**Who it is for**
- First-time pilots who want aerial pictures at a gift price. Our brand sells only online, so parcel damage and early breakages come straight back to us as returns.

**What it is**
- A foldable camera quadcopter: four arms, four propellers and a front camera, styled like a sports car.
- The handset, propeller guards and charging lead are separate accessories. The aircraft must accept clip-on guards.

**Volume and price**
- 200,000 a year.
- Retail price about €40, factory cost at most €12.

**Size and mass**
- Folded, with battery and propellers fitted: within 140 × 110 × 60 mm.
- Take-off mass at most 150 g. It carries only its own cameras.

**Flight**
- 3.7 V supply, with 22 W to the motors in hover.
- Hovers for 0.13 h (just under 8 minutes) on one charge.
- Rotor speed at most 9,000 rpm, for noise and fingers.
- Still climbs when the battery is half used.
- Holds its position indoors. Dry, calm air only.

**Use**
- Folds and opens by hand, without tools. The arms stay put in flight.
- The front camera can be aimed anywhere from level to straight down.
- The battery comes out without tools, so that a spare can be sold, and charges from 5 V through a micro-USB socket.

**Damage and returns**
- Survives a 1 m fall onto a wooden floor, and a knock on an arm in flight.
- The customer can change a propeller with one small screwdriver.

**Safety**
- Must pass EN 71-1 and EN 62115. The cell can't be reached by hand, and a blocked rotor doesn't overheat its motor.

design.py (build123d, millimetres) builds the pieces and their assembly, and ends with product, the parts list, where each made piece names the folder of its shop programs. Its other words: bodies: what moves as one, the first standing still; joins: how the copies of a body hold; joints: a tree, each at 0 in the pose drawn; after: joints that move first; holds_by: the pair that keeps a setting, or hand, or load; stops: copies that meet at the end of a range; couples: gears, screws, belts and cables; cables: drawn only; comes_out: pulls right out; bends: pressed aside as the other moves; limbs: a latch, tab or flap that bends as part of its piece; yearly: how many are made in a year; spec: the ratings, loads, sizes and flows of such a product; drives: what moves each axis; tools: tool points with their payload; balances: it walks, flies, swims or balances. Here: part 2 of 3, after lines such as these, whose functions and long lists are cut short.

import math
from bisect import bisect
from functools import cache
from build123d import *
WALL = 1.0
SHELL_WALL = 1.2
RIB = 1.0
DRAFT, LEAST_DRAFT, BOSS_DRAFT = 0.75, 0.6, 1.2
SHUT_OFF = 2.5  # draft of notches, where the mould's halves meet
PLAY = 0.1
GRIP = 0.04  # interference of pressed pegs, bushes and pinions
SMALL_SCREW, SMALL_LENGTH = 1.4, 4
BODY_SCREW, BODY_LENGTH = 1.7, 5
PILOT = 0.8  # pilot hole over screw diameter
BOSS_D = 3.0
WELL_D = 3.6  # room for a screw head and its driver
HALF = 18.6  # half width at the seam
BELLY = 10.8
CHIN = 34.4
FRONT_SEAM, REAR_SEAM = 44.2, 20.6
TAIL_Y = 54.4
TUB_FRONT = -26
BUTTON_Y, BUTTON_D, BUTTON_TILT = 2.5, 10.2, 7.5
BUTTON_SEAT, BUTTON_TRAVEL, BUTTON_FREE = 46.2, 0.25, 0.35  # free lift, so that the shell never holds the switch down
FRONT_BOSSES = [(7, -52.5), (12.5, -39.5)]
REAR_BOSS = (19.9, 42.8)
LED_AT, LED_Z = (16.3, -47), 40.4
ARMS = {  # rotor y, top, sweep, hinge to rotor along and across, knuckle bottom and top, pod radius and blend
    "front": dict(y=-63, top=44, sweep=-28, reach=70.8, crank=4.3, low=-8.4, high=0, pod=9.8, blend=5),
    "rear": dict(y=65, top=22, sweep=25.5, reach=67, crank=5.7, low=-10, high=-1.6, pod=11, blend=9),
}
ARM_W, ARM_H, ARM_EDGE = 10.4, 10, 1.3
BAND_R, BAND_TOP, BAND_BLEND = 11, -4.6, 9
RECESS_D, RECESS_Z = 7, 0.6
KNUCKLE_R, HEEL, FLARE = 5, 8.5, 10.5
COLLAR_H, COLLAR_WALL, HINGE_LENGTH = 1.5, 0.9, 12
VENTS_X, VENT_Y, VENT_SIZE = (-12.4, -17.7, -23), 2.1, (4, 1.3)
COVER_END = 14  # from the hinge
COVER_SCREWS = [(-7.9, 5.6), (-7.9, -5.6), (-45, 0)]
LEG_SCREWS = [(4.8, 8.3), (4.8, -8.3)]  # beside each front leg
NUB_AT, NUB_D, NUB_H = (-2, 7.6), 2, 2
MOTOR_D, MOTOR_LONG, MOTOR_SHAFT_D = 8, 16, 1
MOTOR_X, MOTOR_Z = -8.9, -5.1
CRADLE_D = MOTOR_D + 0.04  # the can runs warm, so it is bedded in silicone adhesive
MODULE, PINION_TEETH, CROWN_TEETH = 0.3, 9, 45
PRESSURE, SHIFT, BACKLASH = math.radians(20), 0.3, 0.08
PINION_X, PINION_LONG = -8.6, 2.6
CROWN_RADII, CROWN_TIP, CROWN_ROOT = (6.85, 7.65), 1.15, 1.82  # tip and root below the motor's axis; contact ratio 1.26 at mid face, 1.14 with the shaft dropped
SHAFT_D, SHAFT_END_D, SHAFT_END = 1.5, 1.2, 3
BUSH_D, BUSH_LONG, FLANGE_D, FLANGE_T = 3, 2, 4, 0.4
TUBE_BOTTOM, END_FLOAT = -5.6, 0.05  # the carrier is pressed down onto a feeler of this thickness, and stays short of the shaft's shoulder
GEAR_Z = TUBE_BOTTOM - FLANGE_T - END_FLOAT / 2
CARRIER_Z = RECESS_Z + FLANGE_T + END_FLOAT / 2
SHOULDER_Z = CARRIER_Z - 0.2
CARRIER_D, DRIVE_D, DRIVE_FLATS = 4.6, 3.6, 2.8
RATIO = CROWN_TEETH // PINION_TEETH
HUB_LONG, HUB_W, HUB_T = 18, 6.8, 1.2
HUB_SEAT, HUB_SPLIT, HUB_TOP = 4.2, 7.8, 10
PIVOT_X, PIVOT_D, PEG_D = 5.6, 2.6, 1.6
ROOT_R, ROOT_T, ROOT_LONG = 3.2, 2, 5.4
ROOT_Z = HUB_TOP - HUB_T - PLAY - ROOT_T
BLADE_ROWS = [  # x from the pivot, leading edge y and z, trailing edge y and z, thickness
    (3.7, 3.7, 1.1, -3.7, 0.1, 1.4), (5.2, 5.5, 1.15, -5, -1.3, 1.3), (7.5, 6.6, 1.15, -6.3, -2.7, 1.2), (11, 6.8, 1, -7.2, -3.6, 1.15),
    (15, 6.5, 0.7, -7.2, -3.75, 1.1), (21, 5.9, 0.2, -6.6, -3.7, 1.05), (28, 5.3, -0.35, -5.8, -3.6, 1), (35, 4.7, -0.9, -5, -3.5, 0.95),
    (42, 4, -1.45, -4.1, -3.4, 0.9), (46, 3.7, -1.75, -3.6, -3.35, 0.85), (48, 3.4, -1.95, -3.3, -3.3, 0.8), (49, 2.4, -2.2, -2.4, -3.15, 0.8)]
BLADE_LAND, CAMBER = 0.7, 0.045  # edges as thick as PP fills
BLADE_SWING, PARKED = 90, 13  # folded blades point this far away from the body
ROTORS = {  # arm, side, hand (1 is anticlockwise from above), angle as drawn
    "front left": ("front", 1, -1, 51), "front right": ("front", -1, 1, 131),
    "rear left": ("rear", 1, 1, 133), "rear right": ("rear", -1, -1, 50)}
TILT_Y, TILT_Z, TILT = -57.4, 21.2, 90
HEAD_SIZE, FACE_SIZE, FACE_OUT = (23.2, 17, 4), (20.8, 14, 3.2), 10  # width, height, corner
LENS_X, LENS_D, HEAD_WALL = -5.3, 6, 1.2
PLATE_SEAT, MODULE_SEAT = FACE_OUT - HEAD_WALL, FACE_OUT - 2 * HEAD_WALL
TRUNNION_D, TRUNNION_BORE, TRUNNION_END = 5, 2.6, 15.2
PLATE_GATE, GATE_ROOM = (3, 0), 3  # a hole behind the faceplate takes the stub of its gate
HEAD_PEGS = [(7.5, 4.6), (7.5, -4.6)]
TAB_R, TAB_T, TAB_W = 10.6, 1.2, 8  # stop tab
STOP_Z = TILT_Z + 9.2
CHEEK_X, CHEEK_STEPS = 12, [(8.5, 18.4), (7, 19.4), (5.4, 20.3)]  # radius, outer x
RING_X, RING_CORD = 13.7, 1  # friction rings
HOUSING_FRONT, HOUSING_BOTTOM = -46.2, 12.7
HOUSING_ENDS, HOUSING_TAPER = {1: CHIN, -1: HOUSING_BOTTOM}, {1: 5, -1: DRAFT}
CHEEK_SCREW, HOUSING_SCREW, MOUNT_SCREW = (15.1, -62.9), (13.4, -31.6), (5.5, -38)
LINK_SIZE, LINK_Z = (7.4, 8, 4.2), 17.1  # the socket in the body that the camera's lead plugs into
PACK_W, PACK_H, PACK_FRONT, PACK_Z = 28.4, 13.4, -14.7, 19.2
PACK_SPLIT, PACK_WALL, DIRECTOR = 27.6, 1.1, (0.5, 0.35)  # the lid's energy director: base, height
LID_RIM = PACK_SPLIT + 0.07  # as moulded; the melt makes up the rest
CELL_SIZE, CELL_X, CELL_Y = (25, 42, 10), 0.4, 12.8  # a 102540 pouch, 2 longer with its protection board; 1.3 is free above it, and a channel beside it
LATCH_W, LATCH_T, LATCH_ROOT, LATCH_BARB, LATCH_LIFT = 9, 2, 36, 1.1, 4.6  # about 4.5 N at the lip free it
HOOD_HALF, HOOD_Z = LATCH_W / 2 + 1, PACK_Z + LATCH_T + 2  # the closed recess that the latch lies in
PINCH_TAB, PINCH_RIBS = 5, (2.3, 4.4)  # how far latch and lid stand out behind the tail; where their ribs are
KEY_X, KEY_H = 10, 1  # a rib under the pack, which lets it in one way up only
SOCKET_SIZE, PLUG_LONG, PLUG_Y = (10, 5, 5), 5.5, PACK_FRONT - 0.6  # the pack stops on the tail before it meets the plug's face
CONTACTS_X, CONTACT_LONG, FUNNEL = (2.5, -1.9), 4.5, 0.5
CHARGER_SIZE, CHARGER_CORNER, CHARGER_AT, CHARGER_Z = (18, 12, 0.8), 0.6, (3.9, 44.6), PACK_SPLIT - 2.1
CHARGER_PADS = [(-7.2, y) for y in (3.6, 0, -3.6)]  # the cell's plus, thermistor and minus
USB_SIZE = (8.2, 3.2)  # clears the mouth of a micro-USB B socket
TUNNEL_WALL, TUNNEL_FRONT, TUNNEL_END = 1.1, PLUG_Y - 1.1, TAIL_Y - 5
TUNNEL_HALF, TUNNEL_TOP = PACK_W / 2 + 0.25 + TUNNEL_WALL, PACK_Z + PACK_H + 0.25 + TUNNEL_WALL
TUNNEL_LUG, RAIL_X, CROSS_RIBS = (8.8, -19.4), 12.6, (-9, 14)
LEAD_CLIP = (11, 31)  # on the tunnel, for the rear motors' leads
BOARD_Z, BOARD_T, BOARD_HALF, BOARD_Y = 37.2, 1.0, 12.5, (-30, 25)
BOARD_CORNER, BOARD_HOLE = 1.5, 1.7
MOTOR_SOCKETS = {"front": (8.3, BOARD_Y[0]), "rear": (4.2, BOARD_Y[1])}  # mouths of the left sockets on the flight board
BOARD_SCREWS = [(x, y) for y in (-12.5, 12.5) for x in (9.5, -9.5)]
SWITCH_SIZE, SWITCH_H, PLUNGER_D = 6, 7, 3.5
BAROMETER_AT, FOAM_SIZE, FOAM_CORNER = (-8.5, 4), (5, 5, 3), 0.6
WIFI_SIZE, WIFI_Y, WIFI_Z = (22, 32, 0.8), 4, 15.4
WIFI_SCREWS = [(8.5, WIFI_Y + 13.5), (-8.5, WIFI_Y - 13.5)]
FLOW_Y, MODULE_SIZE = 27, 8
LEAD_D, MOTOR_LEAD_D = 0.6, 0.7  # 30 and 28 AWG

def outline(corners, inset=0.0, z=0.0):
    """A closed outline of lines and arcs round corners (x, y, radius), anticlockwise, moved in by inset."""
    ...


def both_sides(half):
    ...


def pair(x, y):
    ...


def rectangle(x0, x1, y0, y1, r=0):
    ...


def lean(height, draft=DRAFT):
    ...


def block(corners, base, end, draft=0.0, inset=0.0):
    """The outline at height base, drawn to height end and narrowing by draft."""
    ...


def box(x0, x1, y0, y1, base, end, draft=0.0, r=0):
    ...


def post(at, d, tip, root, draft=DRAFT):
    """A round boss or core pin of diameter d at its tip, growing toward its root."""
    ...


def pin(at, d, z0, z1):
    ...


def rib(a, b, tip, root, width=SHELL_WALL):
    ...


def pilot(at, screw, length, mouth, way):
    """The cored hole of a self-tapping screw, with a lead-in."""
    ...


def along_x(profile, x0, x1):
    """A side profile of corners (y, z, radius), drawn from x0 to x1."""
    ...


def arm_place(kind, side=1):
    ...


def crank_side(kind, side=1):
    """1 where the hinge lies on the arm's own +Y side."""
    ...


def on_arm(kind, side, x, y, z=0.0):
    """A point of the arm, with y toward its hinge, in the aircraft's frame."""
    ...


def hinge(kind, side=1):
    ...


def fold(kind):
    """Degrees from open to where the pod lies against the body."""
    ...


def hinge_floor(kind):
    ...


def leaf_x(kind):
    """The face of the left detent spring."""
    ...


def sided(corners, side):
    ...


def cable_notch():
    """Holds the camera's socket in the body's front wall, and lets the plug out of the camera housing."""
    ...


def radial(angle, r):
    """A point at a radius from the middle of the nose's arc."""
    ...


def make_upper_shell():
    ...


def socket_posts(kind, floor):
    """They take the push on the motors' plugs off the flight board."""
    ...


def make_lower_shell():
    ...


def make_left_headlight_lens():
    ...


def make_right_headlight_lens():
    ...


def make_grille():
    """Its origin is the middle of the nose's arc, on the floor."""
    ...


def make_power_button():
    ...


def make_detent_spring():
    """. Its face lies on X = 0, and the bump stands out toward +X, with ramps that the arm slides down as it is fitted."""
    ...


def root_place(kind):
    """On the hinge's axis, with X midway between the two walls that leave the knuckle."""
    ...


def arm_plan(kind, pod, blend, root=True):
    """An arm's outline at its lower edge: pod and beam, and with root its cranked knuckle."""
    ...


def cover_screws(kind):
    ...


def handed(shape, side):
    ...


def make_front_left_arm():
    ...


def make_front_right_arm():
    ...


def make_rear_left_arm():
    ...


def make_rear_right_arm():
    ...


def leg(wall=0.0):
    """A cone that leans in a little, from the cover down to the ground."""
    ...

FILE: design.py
def arm_cover(kind):
    plan, end = arm_plan(kind, BAND_R, BAND_BLEND, False), COVER_END - ARMS[kind]["reach"]
    inner = ARM_W / 2 - WALL - PLAY
    with BuildPart() as cover:
        extrude(Pos(0, 0, -ARM_H) * plan, WALL, dir=(0, 0, -1), taper=8)
        # Locating lips, motor saddles and vents
        with BuildSketch(Plane.XY.offset(-ARM_H)):
            Circle(BAND_R - WALL - PLAY)
            Circle(BAND_R - WALL - PLAY - RIB, mode=Mode.SUBTRACT)
            with Locations((-4.5, 0)):
                Rectangle(9.5, 30, align=(Align.MIN, Align.CENTER), mode=Mode.INTERSECT)
            with Locations([(end + 0.5, way * (inner - SHELL_WALL / 2)) for way in (1, -1)]):
                Rectangle(MOTOR_X - MOTOR_LONG - 1.5 - end, SHELL_WALL, align=(Align.MIN, Align.CENTER))
        extrude(amount=1.2)
        cradle = Plane.YZ * pin((0, MOTOR_Z), CRADLE_D, -30, 0)
        saddles = [(a + b) / 2 for a, b in zip(VENTS_X, VENTS_X[1:])]
        add([box(x - SHELL_WALL / 2, x + SHELL_WALL / 2, -3, 3, -ARM_H, -ARM_H + 2.3) - cradle for x in saddles])
        with BuildSketch(Plane.XY.offset(-ARM_H)):
            with Locations([(x, way * VENT_Y) for x in VENTS_X for way in (1, -1)]):
                SlotOverall(*VENT_SIZE)
            with Locations(cover_screws(kind)):
                Circle(SMALL_SCREW / 2 + PLAY)
        extrude(amount=-WALL, mode=Mode.SUBTRACT)
        if kind == "front":
            # The floor is thicker round the leg, and clears the gear's hub and the bosses
            add(pin((0, 0), 2 * (BAND_R - WALL - PLAY) - RIB, -ARM_H, 0.6 - ARM_H) & box(-4.5, 20, -20, 20, -20, 0))
            add([pin((0, 0), 4.6, -ARM_H, 0), *(pin(at, BOSS_D + 0.3, -ARM_H, 0) for at in LEG_SCREWS), box(8, 12, -3.5, 3.5, -ARM_H, 0)], mode=Mode.SUBTRACT)
            ground, half = -ARMS[kind]["top"], LEG_SCREWS[0][1] - SMALL_SCREW
            add(leg() & post((0, 0), 2 * BAND_R - 1.6, ground, -ARM_H) & box(-20, 20, -half, half, ground, 0))  # its blend ends inside the edge and the screws
            add(leg(WALL), mode=Mode.SUBTRACT)
        else:
            add(post(NUB_AT, NUB_D, -ARM_H - WALL - NUB_H, -ARM_H - WALL / 2, 15))
    return cover.part


def make_front_arm_cover():
    return arm_cover("front")


def make_rear_arm_cover():
    return arm_cover("rear")


# ---------------------------------------------------------------- rotor drive
def turned(profile):
    """A round part from its half section of points (radius, z)."""
    with BuildPart() as part:
        with BuildSketch(Plane.XZ):
            Polygon(*profile, align=None)
        revolve(axis=Axis.Z)
    return part.part


def pinion_half_tooth(r):
    """Half the angle that a pinion tooth takes at radius r, and the pressure angle there."""
    involute = lambda angle: math.tan(angle) - angle
    angle = math.acos(min(MODULE * PINION_TEETH / 2 * math.cos(PRESSURE) / r, 1))
    return (math.pi / 2 + 2 * SHIFT * math.tan(PRESSURE)) / PINION_TEETH + involute(PRESSURE) - involute(angle), angle


def make_pinion():
    pitch = MODULE * PINION_TEETH / 2
    base, root, tip = pitch * math.cos(PRESSURE), pitch + MODULE * (SHIFT - 1.25), pitch + MODULE * (SHIFT + 0.9)
    with BuildPart() as pinion:
        with BuildSketch():
            with BuildLine():
                for k in range(PINION_TEETH):
                    at = lambda r, way, k=k: Vector(r, 0).rotate(Axis.Z, 360 * k / PINION_TEETH + way * math.degrees(pinion_half_tooth(r)[0]))
                    for way in (-1, 1):
                        Line(at(root, way), at(base, way))
                        ThreePointArc(*(at(r, way) for r in (base, (base + tip) / 2, tip)))
                    Line(at(tip, -1), at(tip, 1))
                    RadiusArc(at(root, 1), at(root, -1, k + 1), -root)
            make_face()
            Circle((MOTOR_SHAFT_D - GRIP) / 2, mode=Mode.SUBTRACT)
        extrude(amount=PINION_LONG)
    return pinion.part


def crown_tooth():
    """At each radius a crown tooth is the rack that rolls on the pinion there."""
    sections = []
    for r in (CROWN_RADII[0], sum(CROWN_RADII) / 2, CROWN_RADII[1] + 0.05):
        rolling = r / RATIO
        half, angle = pinion_half_tooth(rolling)
        width = lambda depth: math.pi * r / CROWN_TEETH - half * rolling - BACKLASH / 2 + (depth - rolling) * math.tan(angle)
        sections.append(Wire.make_polygon([(r, way * width(depth), MOTOR_Z - depth) for way, depth in ((1, CROWN_TIP), (-1, CROWN_TIP), (-1, CROWN_ROOT), (1, CROWN_ROOT))]))
    return Solid.make_loft(sections[::2], ruled=True)


def make_crown_gear():
    web, hub = MOTOR_Z - CROWN_ROOT, 1.7
    with BuildPart() as gear:
        add(pin((0, 0), 2 * CROWN_RADII[1] + 0.2, web - RIB, web))
        with PolarLocations(0, CROWN_TEETH):
            add(crown_tooth())
        add(pin((0, 0), 2 * hub, GEAR_Z - SHAFT_END, GEAR_Z))
        with BuildSketch(Plane.XY.offset(GEAR_Z)):
            Circle((SHAFT_END_D - 0.08) / 2)
            with PolarLocations(4.2, 5):
                Circle(1.5)
        extrude(amount=-4, mode=Mode.SUBTRACT)
    return gear.part


def shaft_profile():
    """Both ends are alike: knurled pegs behind shoulders."""
    half, r, end = (SHOULDER_Z - GEAR_Z) / 2, (SHAFT_D - 0.03) / 2, SHAFT_END_D / 2
    top = [(r, half - 0.15), (end, half), (end, half + SHAFT_END - 0.25), (end - 0.15, half + SHAFT_END), (0, half + SHAFT_END)]
    return [*((x, -z) for x, z in reversed(top)), *top]


def make_rotor_shaft():
    return turned(shaft_profile())


def make_bush():
    r, bore = BUSH_D / 2, SHAFT_D / 2
    return turned([(bore, -BUSH_LONG), (r - 0.15, -BUSH_LONG), (r, 0.3 - BUSH_LONG), (r, 0), (FLANGE_D / 2, 0), (FLANGE_D / 2, FLANGE_T), (bore, FLANGE_T)])


def drive_flats(z0, z1, grow=0.0):
    return pin((0, 0), DRIVE_D + grow, z0, z1) & box(-(DRIVE_FLATS + grow) / 2, (DRIVE_FLATS + grow) / 2, -3, 3, z0, z1)


def make_propeller_carrier():
    with BuildPart() as carrier:
        add(post((0, 0), CARRIER_D, CARRIER_Z, HUB_SEAT))
        add(drive_flats(HUB_SEAT, HUB_SPLIT - 0.05))
        chamfer(carrier.faces().sort_by(Axis.Z)[-1].edges(), 0.3)
        add(pin((0, 0), SMALL_SCREW * PILOT, 0, HUB_TOP), mode=Mode.SUBTRACT)
    return carrier.part


def make_motor():
    """Its front face is at Z = 0, with the shaft along +Z."""
    r, bore = MOTOR_D / 2, MOTOR_SHAFT_D / 2 + 0.02
    return turned([(0, -MOTOR_LONG), (r - 0.4, -MOTOR_LONG), (r, 0.4 - MOTOR_LONG), (r, -0.3), (r - 0.3, 0), (bore, 0), (bore, -1.5), (2.2, -1.5), (2.2, 1.5 - MOTOR_LONG), (bore, 1.5 - MOTOR_LONG), (bore, 0.6 - MOTOR_LONG), (0, 0.6 - MOTOR_LONG)])


def make_motor_rotor():
    r, tip = MOTOR_SHAFT_D / 2, PINION_X - MOTOR_X + PINION_LONG + 0.2
    return turned([(0, 0.65 - MOTOR_LONG), (r, 0.65 - MOTOR_LONG), (r, 1.6 - MOTOR_LONG), (2, 1.6 - MOTOR_LONG), (2, -1.55), (r, -1.55), (r, tip - 0.15), (r - 0.15, tip), (0, tip)])


# ---------------------------------------------------------------- propellers
def hub_plate(z):
    with BuildPart() as plate:
        with BuildSketch(Plane.XY.offset(z)):
            SlotOverall(HUB_LONG, HUB_W)
        extrude(amount=HUB_T)
    return plate.part


def hub_pillar(z0, z1):
    """The blades stop against its sides."""
    half = PIVOT_X - ROOT_R - 0.03
    return box(-half, half, -HUB_W / 2, HUB_W / 2, z0, z1)


def make_hub_top():
    under, post_end = HUB_TOP - HUB_T, ROOT_Z - PLAY
    with BuildPart() as hub:
        add(hub_plate(under))
        fillet(hub.faces().sort_by(Axis.Z)[-1].edges(), 0.4)
        add(hub_pillar(HUB_SPLIT, under))
        add([pin(at, d, z, under) for at in pair(PIVOT_X, 0) for d, z in ((PIVOT_D, post_end), (PEG_D + GRIP, post_end - HUB_T + PLAY))])
        chamfer(hub.edges().group_by(Axis.Z)[0], 0.25)
        add([pin((0, 0), 3.2, HUB_SPLIT + WALL, HUB_TOP), pin((0, 0), SMALL_SCREW + 0.2, 0, HUB_TOP)], mode=Mode.SUBTRACT)
    return hub.part


def make_hub_bottom():
    top = ROOT_Z - PLAY
    with BuildPart() as hub:
        add([hub_plate(top - HUB_T), hub_pillar(top, HUB_SPLIT), pin((0, 0), DRIVE_D + 2, HUB_SEAT, top)])
        add(drive_flats(0, HUB_TOP, PLAY), mode=Mode.SUBTRACT)
        with BuildSketch():  # both pegs are held all round, so that each blade pulls on both plates
            with Locations(pair(PIVOT_X, 0)):
                Circle(PEG_D / 2)
        extrude(amount=HUB_TOP, mode=Mode.SUBTRACT)
    return hub.part


def camber_line(row, up=0.0, swell=0.0):
    """Leading edge, middle and trailing edge of a blade section."""
    x, y0, z0, y1, z1, _ = row
    return Vector(x, y0, z0 + up), Vector(x, (y0 + y1) / 2, (z0 + z1) / 2 + CAMBER * (y0 - y1) + up + swell), Vector(x, y1, z1 + up)


@cache
def blade():
    """The anticlockwise blade; its origin is its pivot, under the root."""
    sections, middles = [], []
    for row in BLADE_ROWS:
        upper, lower = (camber_line(row, way * BLADE_LAND / 2, way * (row[5] - BLADE_LAND) / 2) for way in (1, -1))
        sections.append(Wire([Edge.make_three_point_arc(*upper), Edge.make_line(upper[2], lower[2]), Edge.make_three_point_arc(*lower[::-1]), Edge.make_line(lower[0], upper[0])]))
        a, b, c = camber_line(row)
        middles.append(Wire([Edge.make_three_point_arc(a, b, c), *Wire.make_polygon([c, (c.X, c.Y, -8), (a.X, a.Y, -8), a], close=False).edges()]))
    with BuildPart() as part:
        with BuildSketch() as root:
            SlotCenterPoint((ROOT_LONG / 2, 0), (0, 0), 2 * ROOT_R)
        extrude(amount=ROOT_T)
        add(extrude(root.sketch, -2.5, mode=Mode.PRIVATE) & box(BLADE_ROWS[0][0], 20, -9, 9, -9, 0))
        add(Solid.make_loft(middles), mode=Mode.SUBTRACT)
        add(Solid.make_loft(sections))
        with BuildSketch(Plane.XY.offset(ROOT_T)):
            SlotCenterPoint((ROOT_LONG - 1.6, 0), (ROOT_LONG - 0.6, 0), 2 * (ROOT_R - 0.8))
            with Locations((HUB_W / 2 + 0.3, 0)):
                Rectangle(9, 9, align=(Align.MIN, Align.CENTER), mode=Mode.INTERSECT)
        extrude(amount=-0.5, mode=Mode.SUBTRACT)
        add(pin((0, 0), PIVOT_D + 0.2, -1, 3), mode=Mode.SUBTRACT)
    return part.part


def make_anticlockwise_blade():
    return handed(blade(), 1)


def make_clockwise_blade():
    return handed(blade(), -1)


# ---------------------------------------------------------------- camera; the head is drawn looking along +Z, with the tilt axis as X
def rounded(size, inset=0.0, z=0.0):
    width, height, r = size
    return outline(rectangle(-width / 2, width / 2, -height / 2, height / 2, r), inset, z)


def about_x(d, x0, x1, at=(0, 0)):
    return Plane.YZ * pin(at, d, x0, x1)


def head_front_body(wall=0.0):
    return Solid.make_loft([rounded(HEAD_SIZE, wall), rounded(HEAD_SIZE, wall + 0.2, 5), rounded(FACE_SIZE, wall, FACE_OUT)], ruled=True) & box(-20, 20, -20, 20, 0, FACE_OUT - 2 * wall)


def head_back_body(wall=0.0):
    width, height, r = HEAD_SIZE
    return box(-width / 2 + wall, width / 2 - wall, -height / 2 + wall, height / 2 - wall, 0, -12, 1, r - wall) & about_x(height - 2 * wall - 0.02, -20, 20)


def half_trunnions(way):
    """Each half of the head has half of both hollow trunnions."""
    return [about_x(TRUNNION_D, side * (HEAD_SIZE[0] / 2 - 0.7), side * TRUNNION_END) & box(-20, 20, -9, 9, 0, way * 9) for side in (1, -1)]


def make_camera_head_front():
    with BuildPart() as head:
        add([head_front_body(), *half_trunnions(1)])
        add([head_front_body(HEAD_WALL), Solid.extrude(Face(rounded(FACE_SIZE, WALL, PLATE_SEAT)), (0, 0, 2))], mode=Mode.SUBTRACT)
        add([post(at, BOSS_D + 0.4, 0, PLATE_SEAT - 0.5) for at in HEAD_PEGS])
        add([box(LENS_X + 4.1, LENS_X + 4.1 + RIB, -3, 3, PLATE_SEAT - 0.5, MODULE_SEAT - 2.5), *(box(LENS_X - 2, LENS_X + 2, way * 4.1, way * (4.1 + RIB), PLATE_SEAT - 0.5, MODULE_SEAT - 2.5) for way in (1, -1))])
        add([about_x(TRUNNION_BORE, -20, -9.9), about_x(TRUNNION_BORE, 9.9, 20), pin((LENS_X, 0), LENS_D + 0.2, 6, 12), pin(PLATE_GATE, GATE_ROOM, 6, 12), *(pin(at, PEG_D, 0, 3) for at in HEAD_PEGS)], mode=Mode.SUBTRACT)
    return head.part


def make_camera_head_back():
    with BuildPart() as room:
        add(head_back_body(HEAD_WALL))
        add([post(at, BOSS_D, 0, -9) for at in HEAD_PEGS], mode=Mode.SUBTRACT)
    with BuildPart() as head:
        add([head_back_body(), *half_trunnions(-1), box(-TAB_W / 2, TAB_W / 2, -TAB_T / 2, TAB_T / 2, -HEAD_SIZE[1] / 2 + 0.5, -TAB_R)])
        add([room.part, about_x(TRUNNION_BORE, -20, -9.9), about_x(TRUNNION_BORE, 9.9, 20)], mode=Mode.SUBTRACT)
        add([pin(at, PEG_D - 0.05, -0.5, 2.5) for at in HEAD_PEGS])
        chamfer(head.edges().group_by(Axis.Z)[-1], 0.3)
        add([post((LENS_X, y), 1.6, MODULE_SEAT - 4.05, -7.6) for y in (2.6, -2.6)])  # these hold the module in
    return head.part


def make_faceplate():
    with BuildPart() as plate:
        extrude(Face(rounded(FACE_SIZE, WALL + PLAY)), HEAD_WALL, dir=(0, 0, 1))
        add(pin((LENS_X, 0), LENS_D + 0.2, 0, HEAD_WALL), mode=Mode.SUBTRACT)
    return plate.part


def make_camera_module():
    """Its holder's shoulder is at Z = 0, and it looks along +Z."""
    half = MODULE_SIZE / 2
    with BuildPart() as module:
        add([box(-half, half, -half, half, -4, 0, r=0.8), pin((0, 0), LENS_D, 0, 1.2)])
        with Locations((0, 0, -3)):
            add(Solid.make_sphere(4.9) & pin((0, 0), LENS_D - 1, 3, 6))
    return module.part


def head_gap(way, wall=0.0):
    """The gap between the cheeks, which is cored from below in both halves."""
    draft = DRAFT if way > 0 and not wall else -DRAFT
    return box(-CHEEK_X - wall, CHEEK_X + wall, -90, HOUSING_FRONT + wall, TILT_Z - way * bool(wall), TILT_Z + way * 15, draft)


def housing_profile(way, wall=0.0):
    """A half of the housing as seen from the side: the round cheek and the flank behind it."""
    front, end = TILT_Y - 5.5 * (way > 0) + wall, HOUSING_ENDS[way] - way * wall
    flank = [(front, TILT_Z), (0, TILT_Z), (0, end), (front + 4.2 if way > 0 else TILT_Y + 6, end)]
    with BuildPart() as profile:
        with BuildSketch(Plane.YZ):
            with Locations((TILT_Y, TILT_Z)):
                Circle(CHEEK_STEPS[0][0] - wall)
            Polygon(*flank[::way], align=None)
        extrude(amount=30, both=True)
    return profile.part


def housing_body(way, wall=0.0):
    """The upper (1) or lower (-1) half of the camera housing with its cheeks, or the room in it."""
    side_x, end = CHEEK_STEPS[0][1], HOUSING_ENDS[way]
    back, split_z = TUB_FRONT - 0.6, TILT_Z - way * bool(wall)
    plan = both_sides([(side_x, -72, 0), (side_x, back, 2.5)])
    with BuildPart() as half:
        add(housing_profile(way, wall))
        add(block(plan, split_z, end + way, HOUSING_TAPER[way], wall - lean(split_z - TILT_Z, HOUSING_TAPER[way])), mode=Mode.INTERSECT)
        add(head_gap(way, wall), mode=Mode.SUBTRACT)
        for r, x in CHEEK_STEPS[1:]:
            discs = [about_x(2 * (r - wall), side * (side_x - 2), side * 25, (TILT_Y, TILT_Z)) for side in (1, -1)]
            add([disc & box(wall - x, x - wall, -80, 0, split_z, end, 1) for disc in discs])
    return half.part


def trunnion_seats():
    """Journals, and grooves that squeeze the friction rings."""
    at, grooves = (TILT_Y, TILT_Z), []
    for side in (1, -1):
        grooves += [about_x(TRUNNION_D + 2 * PLAY, side * (CHEEK_X - 0.5), side * (TRUNNION_END + 0.3), at), about_x(TRUNNION_D + 1.68 * RING_CORD, side * (RING_X - 0.7), side * (RING_X + 0.7), at)]
    return grooves


def camera_housing(way):
    seat = TILT_Z + WALL
    with BuildPart() as room:
        add(housing_body(way, WALL))
        ribs = [box(side * CHEEK_X, side * (RING_X + 1.6), TILT_Y - 4.3, TILT_Y + 4.3, TILT_Z, TILT_Z + way * 14, -DRAFT) for side in (1, -1)]
        if way > 0:
            ribs += [post(at, 4.8, TILT_Z, CHIN) for at in pair(*CHEEK_SCREW)] + [post(at, BOSS_D, TILT_Z - 0.6, CHIN) for at in pair(*HOUSING_SCREW)]
        else:
            ribs += [post(at, BOSS_D, TILT_Z, 10) for at in pair(*CHEEK_SCREW)] + [post(at, 5, TILT_Z, 10) for at in pair(*HOUSING_SCREW)]
        add(ribs, mode=Mode.SUBTRACT)
    with BuildPart() as housing:
        add(housing_body(way))
        if way > 0:
            # Roof over the head, with the stop at which it looks straight down
            add(box(-CHEEK_X - 0.6, CHEEK_X + 0.6, TILT_Y + 0.6, HOUSING_FRONT + 0.5, CHIN, CHIN - WALL))
            add(along_x([(TILT_Y - TAB_T / 2 - WALL, STOP_Z, 0), (TILT_Y - TAB_T / 2, STOP_Z, 0), (TILT_Y - TAB_T / 2, TILT_Z + TAB_R + 0.3, 0), (TILT_Y + 1.4, CHIN - 0.6, 0), (TILT_Y + 1.4, CHIN, 0), (TILT_Y - 0.2, CHIN, 0), (TILT_Y - TAB_T / 2 - WALL, TILT_Z + TAB_R + 0.6, 0)], -CHEEK_X - 0.6, CHEEK_X + 0.6))
            add([post(at, BOSS_D, TILT_Z - 0.6, TILT_Z + 1) for at in pair(*HOUSING_SCREW)])
            holes = [hole for at in pair(*CHEEK_SCREW) for hole in (post(at, 3, seat, CHIN), pin(at, SMALL_SCREW + 0.2, 0, seat))]
            holes += [pilot(at, SMALL_SCREW, SMALL_LENGTH - WALL, TILT_Z - 0.6, 1) for at in pair(*HOUSING_SCREW)]
            holes += [pin(at, BODY_SCREW + 0.2, CHIN - 2, CHIN) for at in pair(*MOUNT_SCREW)]
        else:
            # The stop at which the head looks ahead
            add([box(x - 0.7, x + 0.7, TILT_Y + 9.4, HOUSING_FRONT + 0.5, TILT_Z - TAB_T / 2, TILT_Z - 3.5) for x in (2.5, -2.5)])
            holes = [pilot(at, SMALL_SCREW, SMALL_LENGTH - WALL, TILT_Z, -1) for at in pair(*CHEEK_SCREW)]
            holes += [hole for at in pair(*HOUSING_SCREW) for hole in (post(at, 3.1, TILT_Z - 0.6 - WALL, 10), pin(at, SMALL_SCREW + 0.2, 10, TILT_Z), pin(at, BOSS_D + 0.15, TILT_Z - 0.6, TILT_Z))]
            holes += [pin(at, WELL_D + 0.6, 10, HOUSING_BOTTOM + 2) for at in pair(*MOUNT_SCREW)] + [cable_notch()]
        add([room.part, *holes, *trunnion_seats()], mode=Mode.SUBTRACT)
    return housing.part


def make_camera_housing_top():
    return camera_housing(1)


def make_camera_housing_bottom():
    return camera_housing(-1)


def make_friction_ring():
    with BuildPart() as ring:
        Torus((TRUNNION_D + RING_CORD) / 2, RING_CORD / 2)
    return ring.part


# ---------------------------------------------------------------- battery and boards
PACK_PLAN = both_sides([(PACK_W / 2, PACK_FRONT, 1.5), (PACK_W / 2, 52.7, 1.5), (9, TAIL_Y, 24)])
PACK_TABS, FRONT_TABS = [(side, y) for side in (1, -1) for y in (-11, 36.4)], (9.2, -9.2)


def pack_face(way):
    """The height of the pack's top (1) or bottom (-1)."""
    return PACK_Z + PACK_H * (way > 0)


def pack_body(way, wall=0.0):
    with BuildPart() as body:
        add(block(PACK_PLAN, PACK_SPLIT - way * bool(wall), pack_face(way) - way * (wall if way > 0 else min(wall, WALL)), DRAFT, wall))
        fillet(body.faces().sort_by(Axis.Z)[-(way > 0)].edges(), max(1 - wall, 0.3))
    return body.part


def pack_notches(way):
    """Half of the openings for the socket and for the USB charging socket."""
    socket, usb = SOCKET_SIZE[0] / 2 + 0.03, USB_SIZE[0] / 2 + 0.05
    return [box(-socket, socket, PACK_FRONT - 3, PACK_FRONT + 1.4, PACK_SPLIT + way * SOCKET_SIZE[2] / 2, PACK_SPLIT - way, -SHUT_OFF),
            box(PACK_W / 2 - 1.5, PACK_W / 2 + 3, CHARGER_AT[1] - usb, CHARGER_AT[1] + usb, PACK_SPLIT + way * USB_SIZE[1] / 2, PACK_SPLIT - way, -SHUT_OFF)]

def latch_recess(bottom):
    """The room round the latch, from a height up to the hood. It widens toward the tail, where its slide draws out."""
    end = TAIL_Y + PINCH_TAB + 15
    flare = lean(end - LATCH_ROOT, LEAST_DRAFT)
    plan = both_sides([(HOOD_HALF, LATCH_ROOT, 0), (HOOD_HALF + flare, end, 0)])
    return block(plan, bottom, PACK_SPLIT) & along_x([(LATCH_ROOT, 0, 0), (end, 0, 0), (end, HOOD_Z + flare, 0), (LATCH_ROOT, HOOD_Z, 0)], -20, 20)


def latch_back(y):
    """The height of the latch's upper face, which falls a little toward the tail."""
    return PACK_Z + LATCH_T - lean(y - LATCH_ROOT, LEAST_DRAFT)


def pack_half(way):
    (_, long, high), floor = SOCKET_SIZE, pack_face(way) - way * WALL / 2
    with BuildPart() as half:
        add(pack_body(way))
        add(pack_body(way, PACK_WALL), mode=Mode.SUBTRACT)
        # The socket lies on two ribs, with its flange behind the front wall and a rib at its back
        add([rib((x, PACK_FRONT + 0.6), (x, PACK_FRONT + long + 0.5), PACK_SPLIT + way * high / 2, floor, RIB) for x in (2.5, -2.5)])
        add(rib((-4, PACK_FRONT + long + 0.65), (4, PACK_FRONT + long + 0.65), PACK_SPLIT + way * 1.6, floor))
        # Seats of the charging board
        (x, y), (length, width, thick) = CHARGER_AT, CHARGER_SIZE
        edges, start = [y + side * (width - SHELL_WALL) / 2 for side in (1, -1)], x + 1.4 if way > 0 else x + 1.2 - length / 2
        add([rib((start, edge), (x + length / 2 - 1.2, edge), CHARGER_Z + (thick + 0.05) * (way > 0), floor) for edge in edges])
        if way < 0:  # the rib that takes the USB plug's push
            add(rib((x - length / 2 - PLAY, y), (0.6 - PACK_W / 2, y), CHARGER_Z + thick + 0.5, floor))
        add(pack_notches(way), mode=Mode.SUBTRACT)
    return half.part


def make_battery_tray():
    half, catch, lip = LATCH_W / 2, TAIL_Y - SHELL_WALL - 2 * PLAY, TAIL_Y + PINCH_TAB
    hood, z = HOOD_HALF + SHELL_WALL, PACK_Z
    with BuildPart() as tray:
        add(pack_half(-1))
        # The hood shuts the latch's recess off from the cell; its walls end in two lugs, which stop the pack on the shell's tail
        add(box(-hood, hood, LATCH_ROOT - SHELL_WALL, TAIL_Y - 0.6, HOOD_Z + WALL + 0.15, z + WALL / 2, -DRAFT))
        add(latch_recess(z - 1), mode=Mode.SUBTRACT)
        add([box(side * (HOOD_HALF + 0.2), side * (hood + 0.2), TAIL_Y - 0.7, TAIL_Y + SHELL_WALL, PACK_SPLIT, z + 0.6, LEAST_DRAFT) for side in (1, -1)])
        add([box(side * (HOOD_HALF + 0.3), side * (hood + 0.1), TAIL_Y, TAIL_Y + SHELL_WALL - PLAY, z + 0.6, z - LATCH_BARB) for side in (1, -1)])
        # The latch: a tongue with a barb behind the shell's tail wall and a ribbed lip; a rib under the hood ends its lift
        add(along_x([(LATCH_ROOT - 0.5, z, 0), (catch - 3.4, z, 0), (catch - 0.4, z - LATCH_BARB, 0), (catch, z - LATCH_BARB, 0), (catch, z, 0),
                     (lip, z, 0), (lip, latch_back(lip), 0), (LATCH_ROOT - 0.5, latch_back(LATCH_ROOT - 0.5), 0)], -half, half))
        add([box(-half, half, TAIL_Y + y - 0.6, TAIL_Y + y + 0.6, z, z - 0.7, 15) for y in PINCH_RIBS])
        stop = latch_back(TAIL_Y) + lean(TAIL_Y - LATCH_ROOT, LATCH_LIFT)
        add(Plane((0, TAIL_Y - 0.3, stop), x_dir=(1, 0, 0), z_dir=(0, -1, 0)) * box(-RIB / 2, RIB / 2, 0, RIB, 0, TAIL_Y - LATCH_ROOT, -LEAST_DRAFT))
        add(rib((KEY_X, PACK_FRONT + 1.5), (KEY_X, TAIL_Y - 6), z - KEY_H, z + WALL / 2, RIB))
        # Tongues on all four walls locate the lid for the weld
        inner, front, rear = PACK_W / 2 - PACK_WALL - 0.05, PACK_FRONT + PACK_WALL + 0.05, TAIL_Y - PACK_WALL - 0.05
        for x, y, way, base in [*((x, front, 1, z + 0.5) for x in FRONT_TABS), (0, rear, -1, HOOD_Z + WALL)]:
            add([box(x - 1.8, x + 1.8, y - way * 0.5, y + way * RIB, PACK_SPLIT, base, -DRAFT), box(x - 1.8, x + 1.8, y, y + way * RIB, PACK_SPLIT, PACK_SPLIT + 1.2)])
        add([box(side * (inner - RIB), side * (inner + 0.5), y - 2, y + 2, PACK_SPLIT, PACK_Z + 0.5, -DRAFT) for side, y in PACK_TABS])
        add([box(side * (inner - RIB), side * inner, y - 2, y + 2, PACK_SPLIT, PACK_SPLIT + 1.2) for side, y in PACK_TABS])
    return tray.part


def make_battery_lid():
    """As welded. Finger and thumb pinch its tab and the latch's lip together, and draw the pack out by them."""
    half, top = HOOD_HALF + SHELL_WALL + 0.2, PACK_SPLIT + 1.5
    with BuildPart() as lid:
        add(pack_half(1))
        add(box(-half, half, TAIL_Y - 0.7, TAIL_Y + PINCH_TAB, PACK_SPLIT, top, DRAFT, 0.5))
        add([box(0.6 - half, half - 0.6, TAIL_Y + y - 0.7, TAIL_Y + y + 0.5, top, top + 0.7, 15) for y in PINCH_RIBS])
    return lid.part


def battery_lid_as_moulded():
    """With the energy director on its rim. The ultrasound melts it, and the melt spreads over the rim and fills the seam."""
    base, high = DIRECTOR
    ridge = lambda way: Solid.make_loft([outline(PACK_PLAN, (PACK_WALL + way * width) / 2, z) for width, z in ((base, LID_RIM), (0.05, LID_RIM - high))], ruled=True)
    with BuildPart() as lid:
        add(make_battery_lid())
        add(box(-20, 20, PACK_FRONT - 1, TAIL_Y + PINCH_TAB + 1, PACK_SPLIT, LID_RIM) - block(PACK_PLAN, PACK_Z, LID_RIM, inset=PACK_WALL + 0.05), mode=Mode.SUBTRACT)
        add(ridge(-1) - ridge(1) - pack_notches(1))
    return lid.part


def make_cell():
    with BuildPart() as cell:
        Box(*CELL_SIZE, align=(Align.CENTER, Align.CENTER, Align.MIN))
        fillet(cell.edges().filter_by(Axis.Y), 2)
    return cell.part


def contact(x, grow=0.0):
    """A blade's section, to be drawn along +Y."""
    return rectangle(x - 0.3 - grow, x + 0.3 + grow, -1.3 - grow, 1.3 + grow)


def make_battery_socket():
    width, long, high = SOCKET_SIZE
    with BuildPart() as socket:
        add([box(-width / 2, width / 2, 0, long, -high / 2, high / 2), box(-width / 2 - 1.2, width / 2 + 1.2, PACK_WALL + PLAY, PACK_WALL + PLAY + 1, -high / 2, high / 2)])
        for x in CONTACTS_X:
            add([Plane.XZ * block(contact(x, 0.03), 0, 0.4 - long), Plane.XZ * block(contact(x, FUNNEL), 0, -1.5 * FUNNEL, 34)], mode=Mode.SUBTRACT)
    return socket.part


def make_battery_plug():
    """It hangs under the flight board; its flange takes the pull of unplugging into the tunnel."""
    width, _, high = SOCKET_SIZE
    with BuildPart() as plug:
        add([box(-width / 2, width / 2, -PLUG_LONG, 0, -high / 2, BOARD_Z - PACK_SPLIT), box(-width / 2 - 1.2, width / 2 + 1.2, -2.3, -1.3, -high / 2, high / 2)])
        for x in CONTACTS_X:
            add([Plane.XZ * block(contact(x), 0, 0.6 - CONTACT_LONG), Plane.XZ * block(contact(x), 0.6 - CONTACT_LONG, -CONTACT_LONG, 18)])
    return plug.part


def make_charging_board():
    with BuildPart() as board:
        with BuildSketch():
            RectangleRounded(*CHARGER_SIZE[:2], CHARGER_CORNER)
        extrude(amount=CHARGER_SIZE[2])
    return board.part


def make_camera_socket():
    """Its mouth is at Y = 0, and opens toward -Y."""
    width, long, high = LINK_SIZE
    with BuildPart() as socket:
        add(box(-width / 2, width / 2, 0, long, -high / 2, high / 2))
        add(box(0.5 - width / 2, width / 2 - 0.5, 0, 0.6, 0.5 - high / 2, high / 2 - 0.5), mode=Mode.SUBTRACT)  # the plug's face
    return socket.part


def tunnel_body(wall=0.0):
    body = box(wall - TUNNEL_HALF, TUNNEL_HALF - wall, TUNNEL_FRONT + wall, TAIL_Y, TUNNEL_TOP - wall, PACK_Z - PLAY - wall, -DRAFT)
    return body & box(-30, 30, -40, TUNNEL_END, TUNNEL_TOP + 1, 0, -SHUT_OFF)


def plug_notch():
    """The plug comes down into it with the flight board."""
    half = SOCKET_SIZE[0] / 2 + 0.05
    return box(-half, half, TUNNEL_FRONT - 1, PLUG_Y + CONTACT_LONG + 3, PACK_SPLIT - SOCKET_SIZE[2] / 2 - PLAY, TUNNEL_TOP + 1, -SHUT_OFF)


def make_battery_tunnel():
    base = PACK_Z - PLAY
    with BuildPart() as tunnel:
        add(tunnel_body())
        add([box(x - 2.2, x + 2.2, y - 2, TUNNEL_FRONT + 0.9, base, base + WALL, r=0.8) for x, y in pair(*TUNNEL_LUG)])
        add([post(at, BOSS_D, BOARD_Z, TUNNEL_TOP - 0.5) for at in BOARD_SCREWS])
        add([post((0, BUTTON_Y), 1.6, BOARD_Z, TUNNEL_TOP - 0.5), *socket_posts("rear", TUNNEL_TOP)])  # under the switch and the sockets
        add([post((x, y + way * (MOTOR_LEAD_D + 0.78)), 1.6, TUNNEL_TOP + 3, TUNNEL_TOP - 0.5) for x, y in pair(*LEAD_CLIP) for way in (1, -1)])
        add(tunnel_body(TUNNEL_WALL), mode=Mode.SUBTRACT)
        # Ramped ribs take the play out above the pack, and centre its nose before the plug
        low, near, wall = PACK_Z + PACK_H + PLAY, PACK_W / 2 + PLAY - lean(TUNNEL_TOP - 0.5 - PACK_SPLIT), TUNNEL_HALF - TUNNEL_WALL / 2
        add([along_x([(PLUG_Y - 0.5, low, 0), (TUNNEL_END - 3, low, 0), (TUNNEL_END - 0.5, low + 0.3, 0), (PLUG_Y - 0.5, low + 0.3, 0)], x - RIB / 2, x + RIB / 2) for x in (RAIL_X - 1, 1 - RAIL_X)])
        add([block(sided([(near, PLUG_Y - 0.5, 0), (wall, PLUG_Y - 0.5, 0), (wall, PLUG_Y + 13, 0), (wall - PLAY * 5, PLUG_Y + 13, 0), (near, PLUG_Y + 8, 0)], side), TUNNEL_TOP - 0.5, base + 1, DRAFT) for side in (1, -1)])
        holes = [pin(at, SMALL_SCREW + 0.2, 0, 30) for at in pair(*TUNNEL_LUG)] + [pilot(at, SMALL_SCREW, SMALL_LENGTH - BOARD_T, BOARD_Z, -1) for at in BOARD_SCREWS]
        holes += [plug_notch()]
        holes += [box(-6.5, 6.5, y0, y1, TUNNEL_TOP - 2, TUNNEL_TOP + 1, r=2) for y0, y1 in ((-10, -2), (7, 20), (28, 43))]
        add(holes, mode=Mode.SUBTRACT)
    return tunnel.part


def make_flight_board():
    with BuildPart() as board:
        add(box(-BOARD_HALF, BOARD_HALF, *BOARD_Y, 0, BOARD_T, r=BOARD_CORNER))
        add([pin(at, BOARD_HOLE, 0, BOARD_T) for at in BOARD_SCREWS], mode=Mode.SUBTRACT)
    return board.part


def make_wifi_board():
    width, long, thick = WIFI_SIZE
    with BuildPart() as board:
        add([box(-width / 2, width / 2, -long / 2, long / 2, 0, thick, r=1), box(-7.5, 3.5, -7, 8, thick, thick + 1.8)])  # with its shield can
        add([box(-3, 3, -15.5, -12, thick, thick + 1.8), box(-3, 3, 12, 15.5, thick, thick + 1.8), box(6, 10, -3, 3, thick, thick + 1.8)])  # sockets
        add([pin((x, y - WIFI_Y), SMALL_SCREW + 0.2, 0, thick) for x, y in WIFI_SCREWS], mode=Mode.SUBTRACT)
    return board.part


def make_barometer_foam():
    with BuildPart() as foam:
        with BuildSketch():
            RectangleRounded(*FOAM_SIZE[:2], FOAM_CORNER)
        extrude(amount=FOAM_SIZE[2])
    return foam.part


def make_power_switch():
    half = SWITCH_SIZE / 2
    with BuildPart() as switch:
        add(box(-half, half, -half, half, 0, 3.5))
        add([pin((0, 0), 3.6, 2, 4), pin((0, 0), 4.6, 2, 3)], mode=Mode.SUBTRACT)
    return switch.part


def make_switch_plunger():
    low = 2 + BUTTON_TRAVEL
    return turned([(0, low), (2.25, low), (2.25, 3), (PLUNGER_D / 2, 3), (PLUNGER_D / 2, SWITCH_H), (0, SWITCH_H)])


def make_led():
    with BuildPart() as led:
        add([pin((0, 0), 3.8, 0, 1), pin((0, 0), 3, 1, 3.66), box(-1.5, 1.5, -0.25, 0.25, -4, 0)])
        with Locations((0, 0, 3.66)):
            Sphere(1.5)
    return led.part


def make_screw(d, length):
    r, head, high = d / 2, 0.95 * d, 0.83 * d
    with BuildPart() as screw:
        add(turned([(0, -length), (0.15, -length), (r, 0.8 * d - length), (r, 0), (head, 0), (head, 0.58 * high), (0.7 * head, high), (0, high)]))
        add([Rot(0, 0, a) * box(-0.55 * d, 0.55 * d, -0.13 * d, 0.13 * d, high, 0.35 * high) for a in (0, 90)], mode=Mode.SUBTRACT)
    return screw.part


# ---------------------------------------------------------------- where the copies stand
def at_arm(name, x=0.0, y=0.0, z=0.0, turn=(0, 0, 0)):
    return arm_place(*ROTORS[name][:2]) * Location((x, y, z), turn)


def at_hub(name, x=0.0, z=0.0, turn=0):
    return Location(at_arm(name).position, (0, 0, ROTORS[name][3] + turn)) * Pos(x, 0, z)


def at_head(x=0.0, z=0.0, turn=(0, 0, 0)):
    return Location((0, TILT_Y, TILT_Z), (90, 0, 0)) * Location((x, 0, z), turn)


def at_spring(kind, side):
    return Location((side * leaf_x(kind), hinge(kind).Y, hinge_floor(kind)), (0, 0, 90 - 90 * side))


UP, DOWN, OUTWARD = (180, 0, 0), (0, 0, 0), (0, 90, 0)  # the way a screw or shaft points
BOARD_TOP = BOARD_Z + BOARD_T
BODY_SCREWS = [(*at, z - WALL) for spot, z in [*((s, FRONT_SEAM - 3.4) for s in FRONT_BOSSES), (REAR_BOSS, REAR_SEAM)] for at in pair(*spot)]
HINGE_SCREWS = [(*at, hinge_floor(kind) - SHELL_WALL) for kind in ARMS for at in pair(hinge(kind).X, hinge(kind).Y)]


def handed_rotors(hand):
    return [name for name in ROTORS if ROTORS[name][2] == hand]


if __name__ == "__main__":
    small_screw, body_screw, hinge_screw = make_screw(SMALL_SCREW, SMALL_LENGTH), make_screw(BODY_SCREW, BODY_LENGTH), make_screw(SMALL_SCREW, HINGE_LENGTH)
    spring, front_cover, rear_cover, bush = make_detent_spring(), make_front_arm_cover(), make_rear_arm_cover(), make_bush()
    motor, motor_rotor, pinion, crown, shaft = make_motor(), make_motor_rotor(), make_pinion(), make_crown_gear(), make_rotor_shaft()
    carrier, hub_bottom, hub_top = make_propeller_carrier(), make_hub_bottom(), make_hub_top()
    clockwise, anticlockwise = make_clockwise_blade(), make_anticlockwise_blade()
    camera_module, ring, led = make_camera_module(), make_friction_ring(), make_led()
    assembly = Compound(children=[
        Location((0, 0, 0)) * make_lower_shell(),  # Lower shell-1
        Location((0, 0, 0)) * make_upper_shell(),  # Upper shell-1
        Location((0, 0, 0)) * make_left_headlight_lens(),  # Left headlight lens-1
        Location((0, 0, 0)) * make_right_headlight_lens(),  # Right headlight lens-1
        Location((*radial(0, 0), 0)) * make_grille(),  # Grille-1
        Location((0, BUTTON_Y, 0)) * make_power_button(),  # Power button-1
        *[Location((*at, LED_Z)) * led for at in pair(*LED_AT)],  # Headlight LED
        *[Location(at, UP) * body_screw for at in BODY_SCREWS],  # Body screw
        *[Location(at, UP) * hinge_screw for at in HINGE_SCREWS],  # Hinge screw
        *[at_spring(*ROTORS[n][:2]) * spring for n in ROTORS],  # Detent spring
        at_arm("front left") * make_front_left_arm(),  # Front left arm-1
        at_arm("front right") * make_front_right_arm(),  # Front right arm-1
        at_arm("rear left") * make_rear_left_arm(),  # Rear left arm-1
        at_arm("rear right") * make_rear_right_arm(),  # Rear right arm-1
        *[at_arm(n) * front_cover for n in ("front left", "front right")],  # Front arm cover
        *[at_arm(n) * rear_cover for n in ("rear left", "rear right")],  # Rear arm cover
        *[at_arm(n, *at, -ARM_H - WALL, UP) * small_screw for n in ROTORS for at in COVER_SCREWS],  # Cover screw
        *[at_arm(n, *at, -ARM_H - WALL, UP) * small_screw for n in ("front left", "front right") for at in LEG_SCREWS],  # Leg screw
        *[at_arm(n, MOTOR_X, 0, MOTOR_Z, OUTWARD) * motor for n in ROTORS],  # Motor
        *[at_arm(n, MOTOR_X, 0, MOTOR_Z, OUTWARD) * motor_rotor for n in ROTORS],  # Motor rotor
        *[at_arm(n, PINION_X, 0, MOTOR_Z, OUTWARD) * pinion for n in ROTORS],  # Pinion
        *[at_arm(n) * crown for n in ROTORS],  # Crown gear
        *[at_arm(n, z=(GEAR_Z + SHOULDER_Z) / 2) * shaft for n in ROTORS],  # Rotor shaft
        *[at_arm(n, z=z, turn=way) * bush for n in ROTORS for z, way in ((RECESS_Z, DOWN), (TUBE_BOTTOM, UP))],  # Bush
        *[at_hub(n) * carrier for n in ROTORS],  # Propeller carrier
        *[at_hub(n) * hub_bottom for n in ROTORS],  # Hub bottom
        *[at_hub(n) * hub_top for n in ROTORS],  # Hub top
        *[at_hub(n, z=HUB_SPLIT + WALL) * small_screw for n in ROTORS],  # Propeller screw
        *[at_hub(n, PIVOT_X, ROOT_Z, turn) * clockwise for n in handed_rotors(-1) for turn in (0, 180)],  # Clockwise blade
        *[at_hub(n, PIVOT_X, ROOT_Z, turn) * anticlockwise for n in handed_rotors(1) for turn in (0, 180)],  # Anticlockwise blade
        Location((0, 0, 0)) * make_camera_housing_top(),  # Camera housing top-1
        Location((0, 0, 0)) * make_camera_housing_bottom(),  # Camera housing bottom-1
        *[Location((*at, TILT_Z + WALL), DOWN) * small_screw for at in pair(*CHEEK_SCREW)],  # Cheek screw
        *[Location((*at, TILT_Z - 0.6 - WALL), UP) * small_screw for at in pair(*HOUSING_SCREW)],  # Housing screw
        *[Location((*at, CHIN - WALL), UP) * body_screw for at in pair(*MOUNT_SCREW)],  # Camera screw
        at_head() * make_camera_head_front(),  # Camera head front-1
        at_head() * make_camera_head_back(),  # Camera head back-1
        at_head(z=PLATE_SEAT) * make_faceplate(),  # Faceplate-1
        at_head(LENS_X, MODULE_SEAT) * camera_module,  # Camera module-1
        *[at_head(x, turn=OUTWARD) * ring for x in (RING_X, -RING_X)],  # Friction ring
        Location((0, FLOW_Y, BELLY + SHELL_WALL + 0.8), UP) * camera_module,  # Optical flow camera-1
        Location((0, TUB_FRONT, LINK_Z)) * make_camera_socket(),  # Camera socket-1
        Location((0, WIFI_Y, WIFI_Z)) * make_wifi_board(),  # WiFi board-1
        *[Location((*at, WIFI_Z + WIFI_SIZE[2]), DOWN) * small_screw for at in WIFI_SCREWS],  # WiFi screw
        Location((0, 0, 0)) * make_battery_tunnel(),  # Battery tunnel-1
        Location((0, PLUG_Y, PACK_SPLIT)) * make_battery_plug(),  # Battery plug-1
        *[Location((*at, PACK_Z - PLAY + WALL), DOWN) * small_screw for at in pair(*TUNNEL_LUG)],  # Tunnel screw
        Location((0, 0, BOARD_Z)) * make_flight_board(),  # Flight board-1
        *[Location((*at, BOARD_TOP), DOWN) * small_screw for at in BOARD_SCREWS],  # Board screw
        Location((*BAROMETER_AT, BOARD_TOP)) * make_barometer_foam(),  # Barometer foam-1
        Location((0, BUTTON_Y, BOARD_TOP)) * make_power_switch(),  # Power switch-1
        Location((0, BUTTON_Y, BOARD_TOP)) * make_switch_plunger(),  # Switch plunger-1
        Location((0, 0, 0)) * make_battery_tray(),  # Battery tray-1
        Location((0, 0, 0)) * make_battery_lid(),  # Battery lid-1
        Location((CELL_X, CELL_Y, PACK_Z + WALL)) * make_cell(),  # Cell-1
        Location((0, PACK_FRONT, PACK_SPLIT)) * make_battery_socket(),  # Battery socket-1
        Location((*CHARGER_AT, CHARGER_Z)) * make_charging_board(),  # Charging board-1
    ])


# ---------------------------------------------------------------- the product
GREY, BLACK, WHITE = "#aaa9a4 plastic", "#1f2021 plastic", "white plastic"
ABOVE, BELOW, AHEAD, BEHIND = [0, 0, 1], [0, 0, -1], [0, -1, 0], [0, 1, 0]


def made(name, material, finish, **words):
    return {name: {"folder": name.lower().replace(" ", "_"), "material": material, "finish": finish, **words}}


def copies(name, *numbers):
    return [f"{name}-{n}" for n in numbers]


def put(what, way, travel=30):
    return {"put": [what] if isinstance(what, str) else what, "from": list(way), "travel": travel}


def lead(d, finish, *way):
    """A cable along straight runs between points (body, place), bent to 3.3 diameters at each corner."""
    bodies, points = [w[0] for w in way], [Vector(w[1]) for w in way]
    runs = [(b - a).normalized() for a, b in zip(points, points[1:])]
    through = [[bodies[0], points[0], runs[0]]]
    for body, corner, a, b in zip(bodies[1:], points[1:], runs, runs[1:]):
        back = 3.3 * d * math.tan(math.radians(a.get_angle(b)) / 2)
        through += [[body, corner - a * back, a], [body, corner + b * back, b]] if back > 0.05 else [[body, corner, a]]
    through.append([bodies[-1], points[-1], runs[-1]])
    return {"d": d, "finish": finish, "through": [[body, [round(v, 2) for v in at], [round(v, 3) for v in way]] for body, at, way in through]}


def framed(*points):
    return [("frame", p) for p in points]


CAMERA_SOCKET_Y, BATTERY_PADS, ANTENNA_PAD = 4, (2.4, PLUG_Y - 3.9), (-10.8, -9.2)
SOCKET_PITCH, SOCKET_LEVEL = 1.2, BOARD_TOP + 0.8  # Pico-EZmate: the plug is pressed in from above, and its leads leave level


def motor_lead(name, turn, colour):
    """From the motor along the arm and up through the window beside the hinge, which its plug passes; turn is -1 for the plus lead.
    Folding winds 7.5 mm of it onto the knuckle's collar, and a loop in the body gives that much slack."""
    kind, side = ROTORS[name][:2]
    arm, at, body = ARMS[kind], hinge(kind), f"{name} arm"
    back, level, k = MOTOR_X - MOTOR_LONG, arm["low"] + 2.6, turn * crank_side(kind, side)
    over = arm["high"] + COLLAR_H / 2 - k * (MOTOR_LEAD_D + 0.05) / 2
    root = lambda x, y, z: (root_place(kind) * Pos(x, y, z)).position
    inside = [(back, k * 1.6, MOTOR_Z - 1), (back - 6, k * 1.6, MOTOR_Z - 1), (-40, k * 2.5, MOTOR_Z), (-50, k * 2.5, MOTOR_Z), (HEEL + 4 - arm["reach"], k * 0.5, level)]
    if kind == "front":
        inside += [root(4.6 - k * 0.1, 0.6 + k * 0.45, level), root(4.5, 0.7 + k * 0.4, over), root(4.3, -2.4, over)]
    else:  # close to the collar, inside the shoulder's wall
        inside += [root(4.6 - k * 0.1, 1.3 + k * 0.4, level), root(3.8, 1.2 + k * 0.4, over), root(3.65, -1.6, over)]
    (x, y), z, way = MOTOR_SOCKETS[kind], arm["top"] + over, crank_side(kind)
    pole, step = x + way * side * turn * SOCKET_PITCH / 2, k * 0.4
    if kind == "front":
        onward = [(at.X - 2.5, at.Y - 6.6, z + 0.1), (4.5 - step, at.Y - 0.5 - step, 47 - step), (4.5 - step, y - 5 - step, 45.5 - step), (pole, y - 4.6 - step, SOCKET_LEVEL), (pole, y, SOCKET_LEVEL)]
    else:
        gap, clip = HALF - 2.1, LEAD_CLIP[1] + k * MOTOR_LEAD_D / 2
        onward = [(gap, at.Y + 8 + step, z + 0.8), (gap, at.Y + 10.5 + step, 27.5 + step), (gap, clip, 30.6 + step), (gap - 0.6, clip, TUNNEL_TOP + 1.6), (pole, clip, TUNNEL_TOP + 1.6), (pole, y + 2.4, SOCKET_LEVEL), (pole, y, SOCKET_LEVEL)]
    return lead(MOTOR_LEAD_D, colour, *((body, on_arm(kind, side, *p)) for p in inside), *framed(*((side * u, v, w) for u, v, w in onward)))


def lamp_lead(side, k, colour):
    x, y, pole = side * LED_AT[0], LED_AT[1], side * (1 + k * 0.5)
    low, plug = LED_Z - 3.4 + k * 0.3, BOARD_TOP + 1.5
    return lead(0.4, colour, *framed((x - side * 1.5, y, low), (pole + side * 6, y, low), (pole, y + 5, plug), (pole, BOARD_Y[0], plug)))


def wifi_lead(y, colour):
    """From the flight board down between the battery tunnel and the shell."""
    high, low, gap = SOCKET_LEVEL, WIFI_Z + 1.7, HALF - 2
    return lead(LEAD_D, colour, *framed((BOARD_HALF, y, high), (gap, y, high), (gap, y, low), (WIFI_SIZE[0] / 2 - 1, y, low)))


def charging_lead(k, colour):
    """From the protection board at the cell's front, along the channel beside the cell, to its hole in the charging board."""
    x, y = (a + b for a, b in zip(CHARGER_AT, CHARGER_PADS[k]))
    lane, front, level = PACK_WALL + 0.5 - PACK_W / 2, CELL_Y - CELL_SIZE[1] / 2, PACK_SPLIT + 3.1 - 0.7 * k
    start = (lane + 5, level - 1)
    way = [(start[0], front, start[1]), (start[0], front - 2.5, start[1]), (lane, front - 2.5, level), (lane, y, level), (x, y, level), (x, y, CHARGER_Z + CHARGER_SIZE[2])]
    return lead(LEAD_D, colour, *(("battery", p) for p in way))


def parked(name):
    """Joint values that lay both blades of a rotor back along its arm."""
    kind, side, _, angle = ROTORS[name]
    along = 90 - side * (90 - ARMS[kind]["sweep"]) + 180 + crank_side(kind, side) * PARKED
    return {f"{name} rotor": round((along - BLADE_SWING - angle + 180) % 360 - 180, 1), f"{name} blade A": BLADE_SWING, f"{name} blade B": -BLADE_SWING}


def folded(name):
    return crank_side(*ROTORS[name][:2]) * fold(ROTORS[name][0])


product = {
    "name": "Folding camera quadcopter (toy drone)",
    "yearly": 200000,
    "balances": True,
    "pieces": {
        **made("Lower shell", "ABS", GREY), **made("Upper shell", "ABS", GREY), **made("Power button", "ABS", GREY),
        **made("Left headlight lens", "PC", "#dfe1e6 plastic"), **made("Right headlight lens", "PC", "#dfe1e6 plastic"),
        **made("Grille", "ABS", BLACK), **made("Battery tunnel", "ABS", GREY),
        **made("Detent spring", "acetal (POM)", WHITE, flexible=True),
        **made("Front left arm", "ABS", GREY), **made("Front right arm", "ABS", GREY),
        **made("Rear left arm", "ABS", GREY), **made("Rear right arm", "ABS", GREY),
        **made("Front arm cover", "ABS", GREY), **made("Rear arm cover", "ABS", GREY),
        **made("Pinion", "acetal (POM)", WHITE), **made("Crown gear", "PA6", WHITE), **made("Propeller carrier", "acetal (POM)", WHITE),
        **made("Rotor shaft", "stainless steel 420", "stainless steel"),
        **made("Hub bottom", "ABS", "#2e2f30 plastic"), **made("Hub top", "ABS", "#2e2f30 plastic"),
        **made("Clockwise blade", "PP", "#3c3d3e plastic"), **made("Anticlockwise blade", "PP", "#3c3d3e plastic"),
        **made("Camera housing top", "ABS", BLACK), **made("Camera housing bottom", "ABS", BLACK),
        **made("Camera head front", "ABS", BLACK), **made("Camera head back", "ABS", BLACK), **made("Faceplate", "ABS", "#0c0c0d plastic"),
        **made("Battery tray", "ABS", GREY), **made("Battery lid", "ABS", GREY, set=True),
        **made("Flight board", "FR4", "green"), **made("Charging board", "FR4", "green"), **made("Barometer foam", "foam", "dark grey foam"),
        "Motor": {"bought": "coreless DC motor 816, 8 x 16 mm, 3.7 V 2.1 A, 65000 rpm without load", "material": "steel", "finish": "nickel", "grams": 3.3},
        "Motor rotor": {"bought": "coreless DC motor 816, 8 x 16 mm, 3.7 V 2.1 A, 65000 rpm without load", "material": "steel", "finish": "steel", "grams": 0.6},
        "Bush": {"bought": "flanged sintered bronze bush 1.5 x 3 x 2.4, oiled", "material": "sintered bronze", "finish": "bronze", "grams": 0.1},
        "Friction ring": {"bought": "ORING 5x1"},
        "Headlight LED": {"bought": "LED 3", "finish": "clear"},
        "Camera module": {"bought": "CMOS camera module 1/6 inch with lens, 8 x 8 mm", "material": "plastic", "finish": "#16242b plastic", "grams": 0.6},
        "Optical flow camera": {"bought": "optical flow camera module with lens, 8 x 8 mm", "material": "plastic", "finish": "#16242b plastic", "grams": 0.6},
        "WiFi board": {"bought": "2.4 GHz WiFi video module with printed antenna, 3.7 V 1 W", "material": "FR4", "finish": "#1c4f9c plastic", "grams": 2.6},
        "Power switch": {"bought": "tactile switch 6 x 6 x 7 SMD, 1.6 N, 12 V 50 mA", "material": "plastic", "finish": "black plastic", "grams": 0.2},
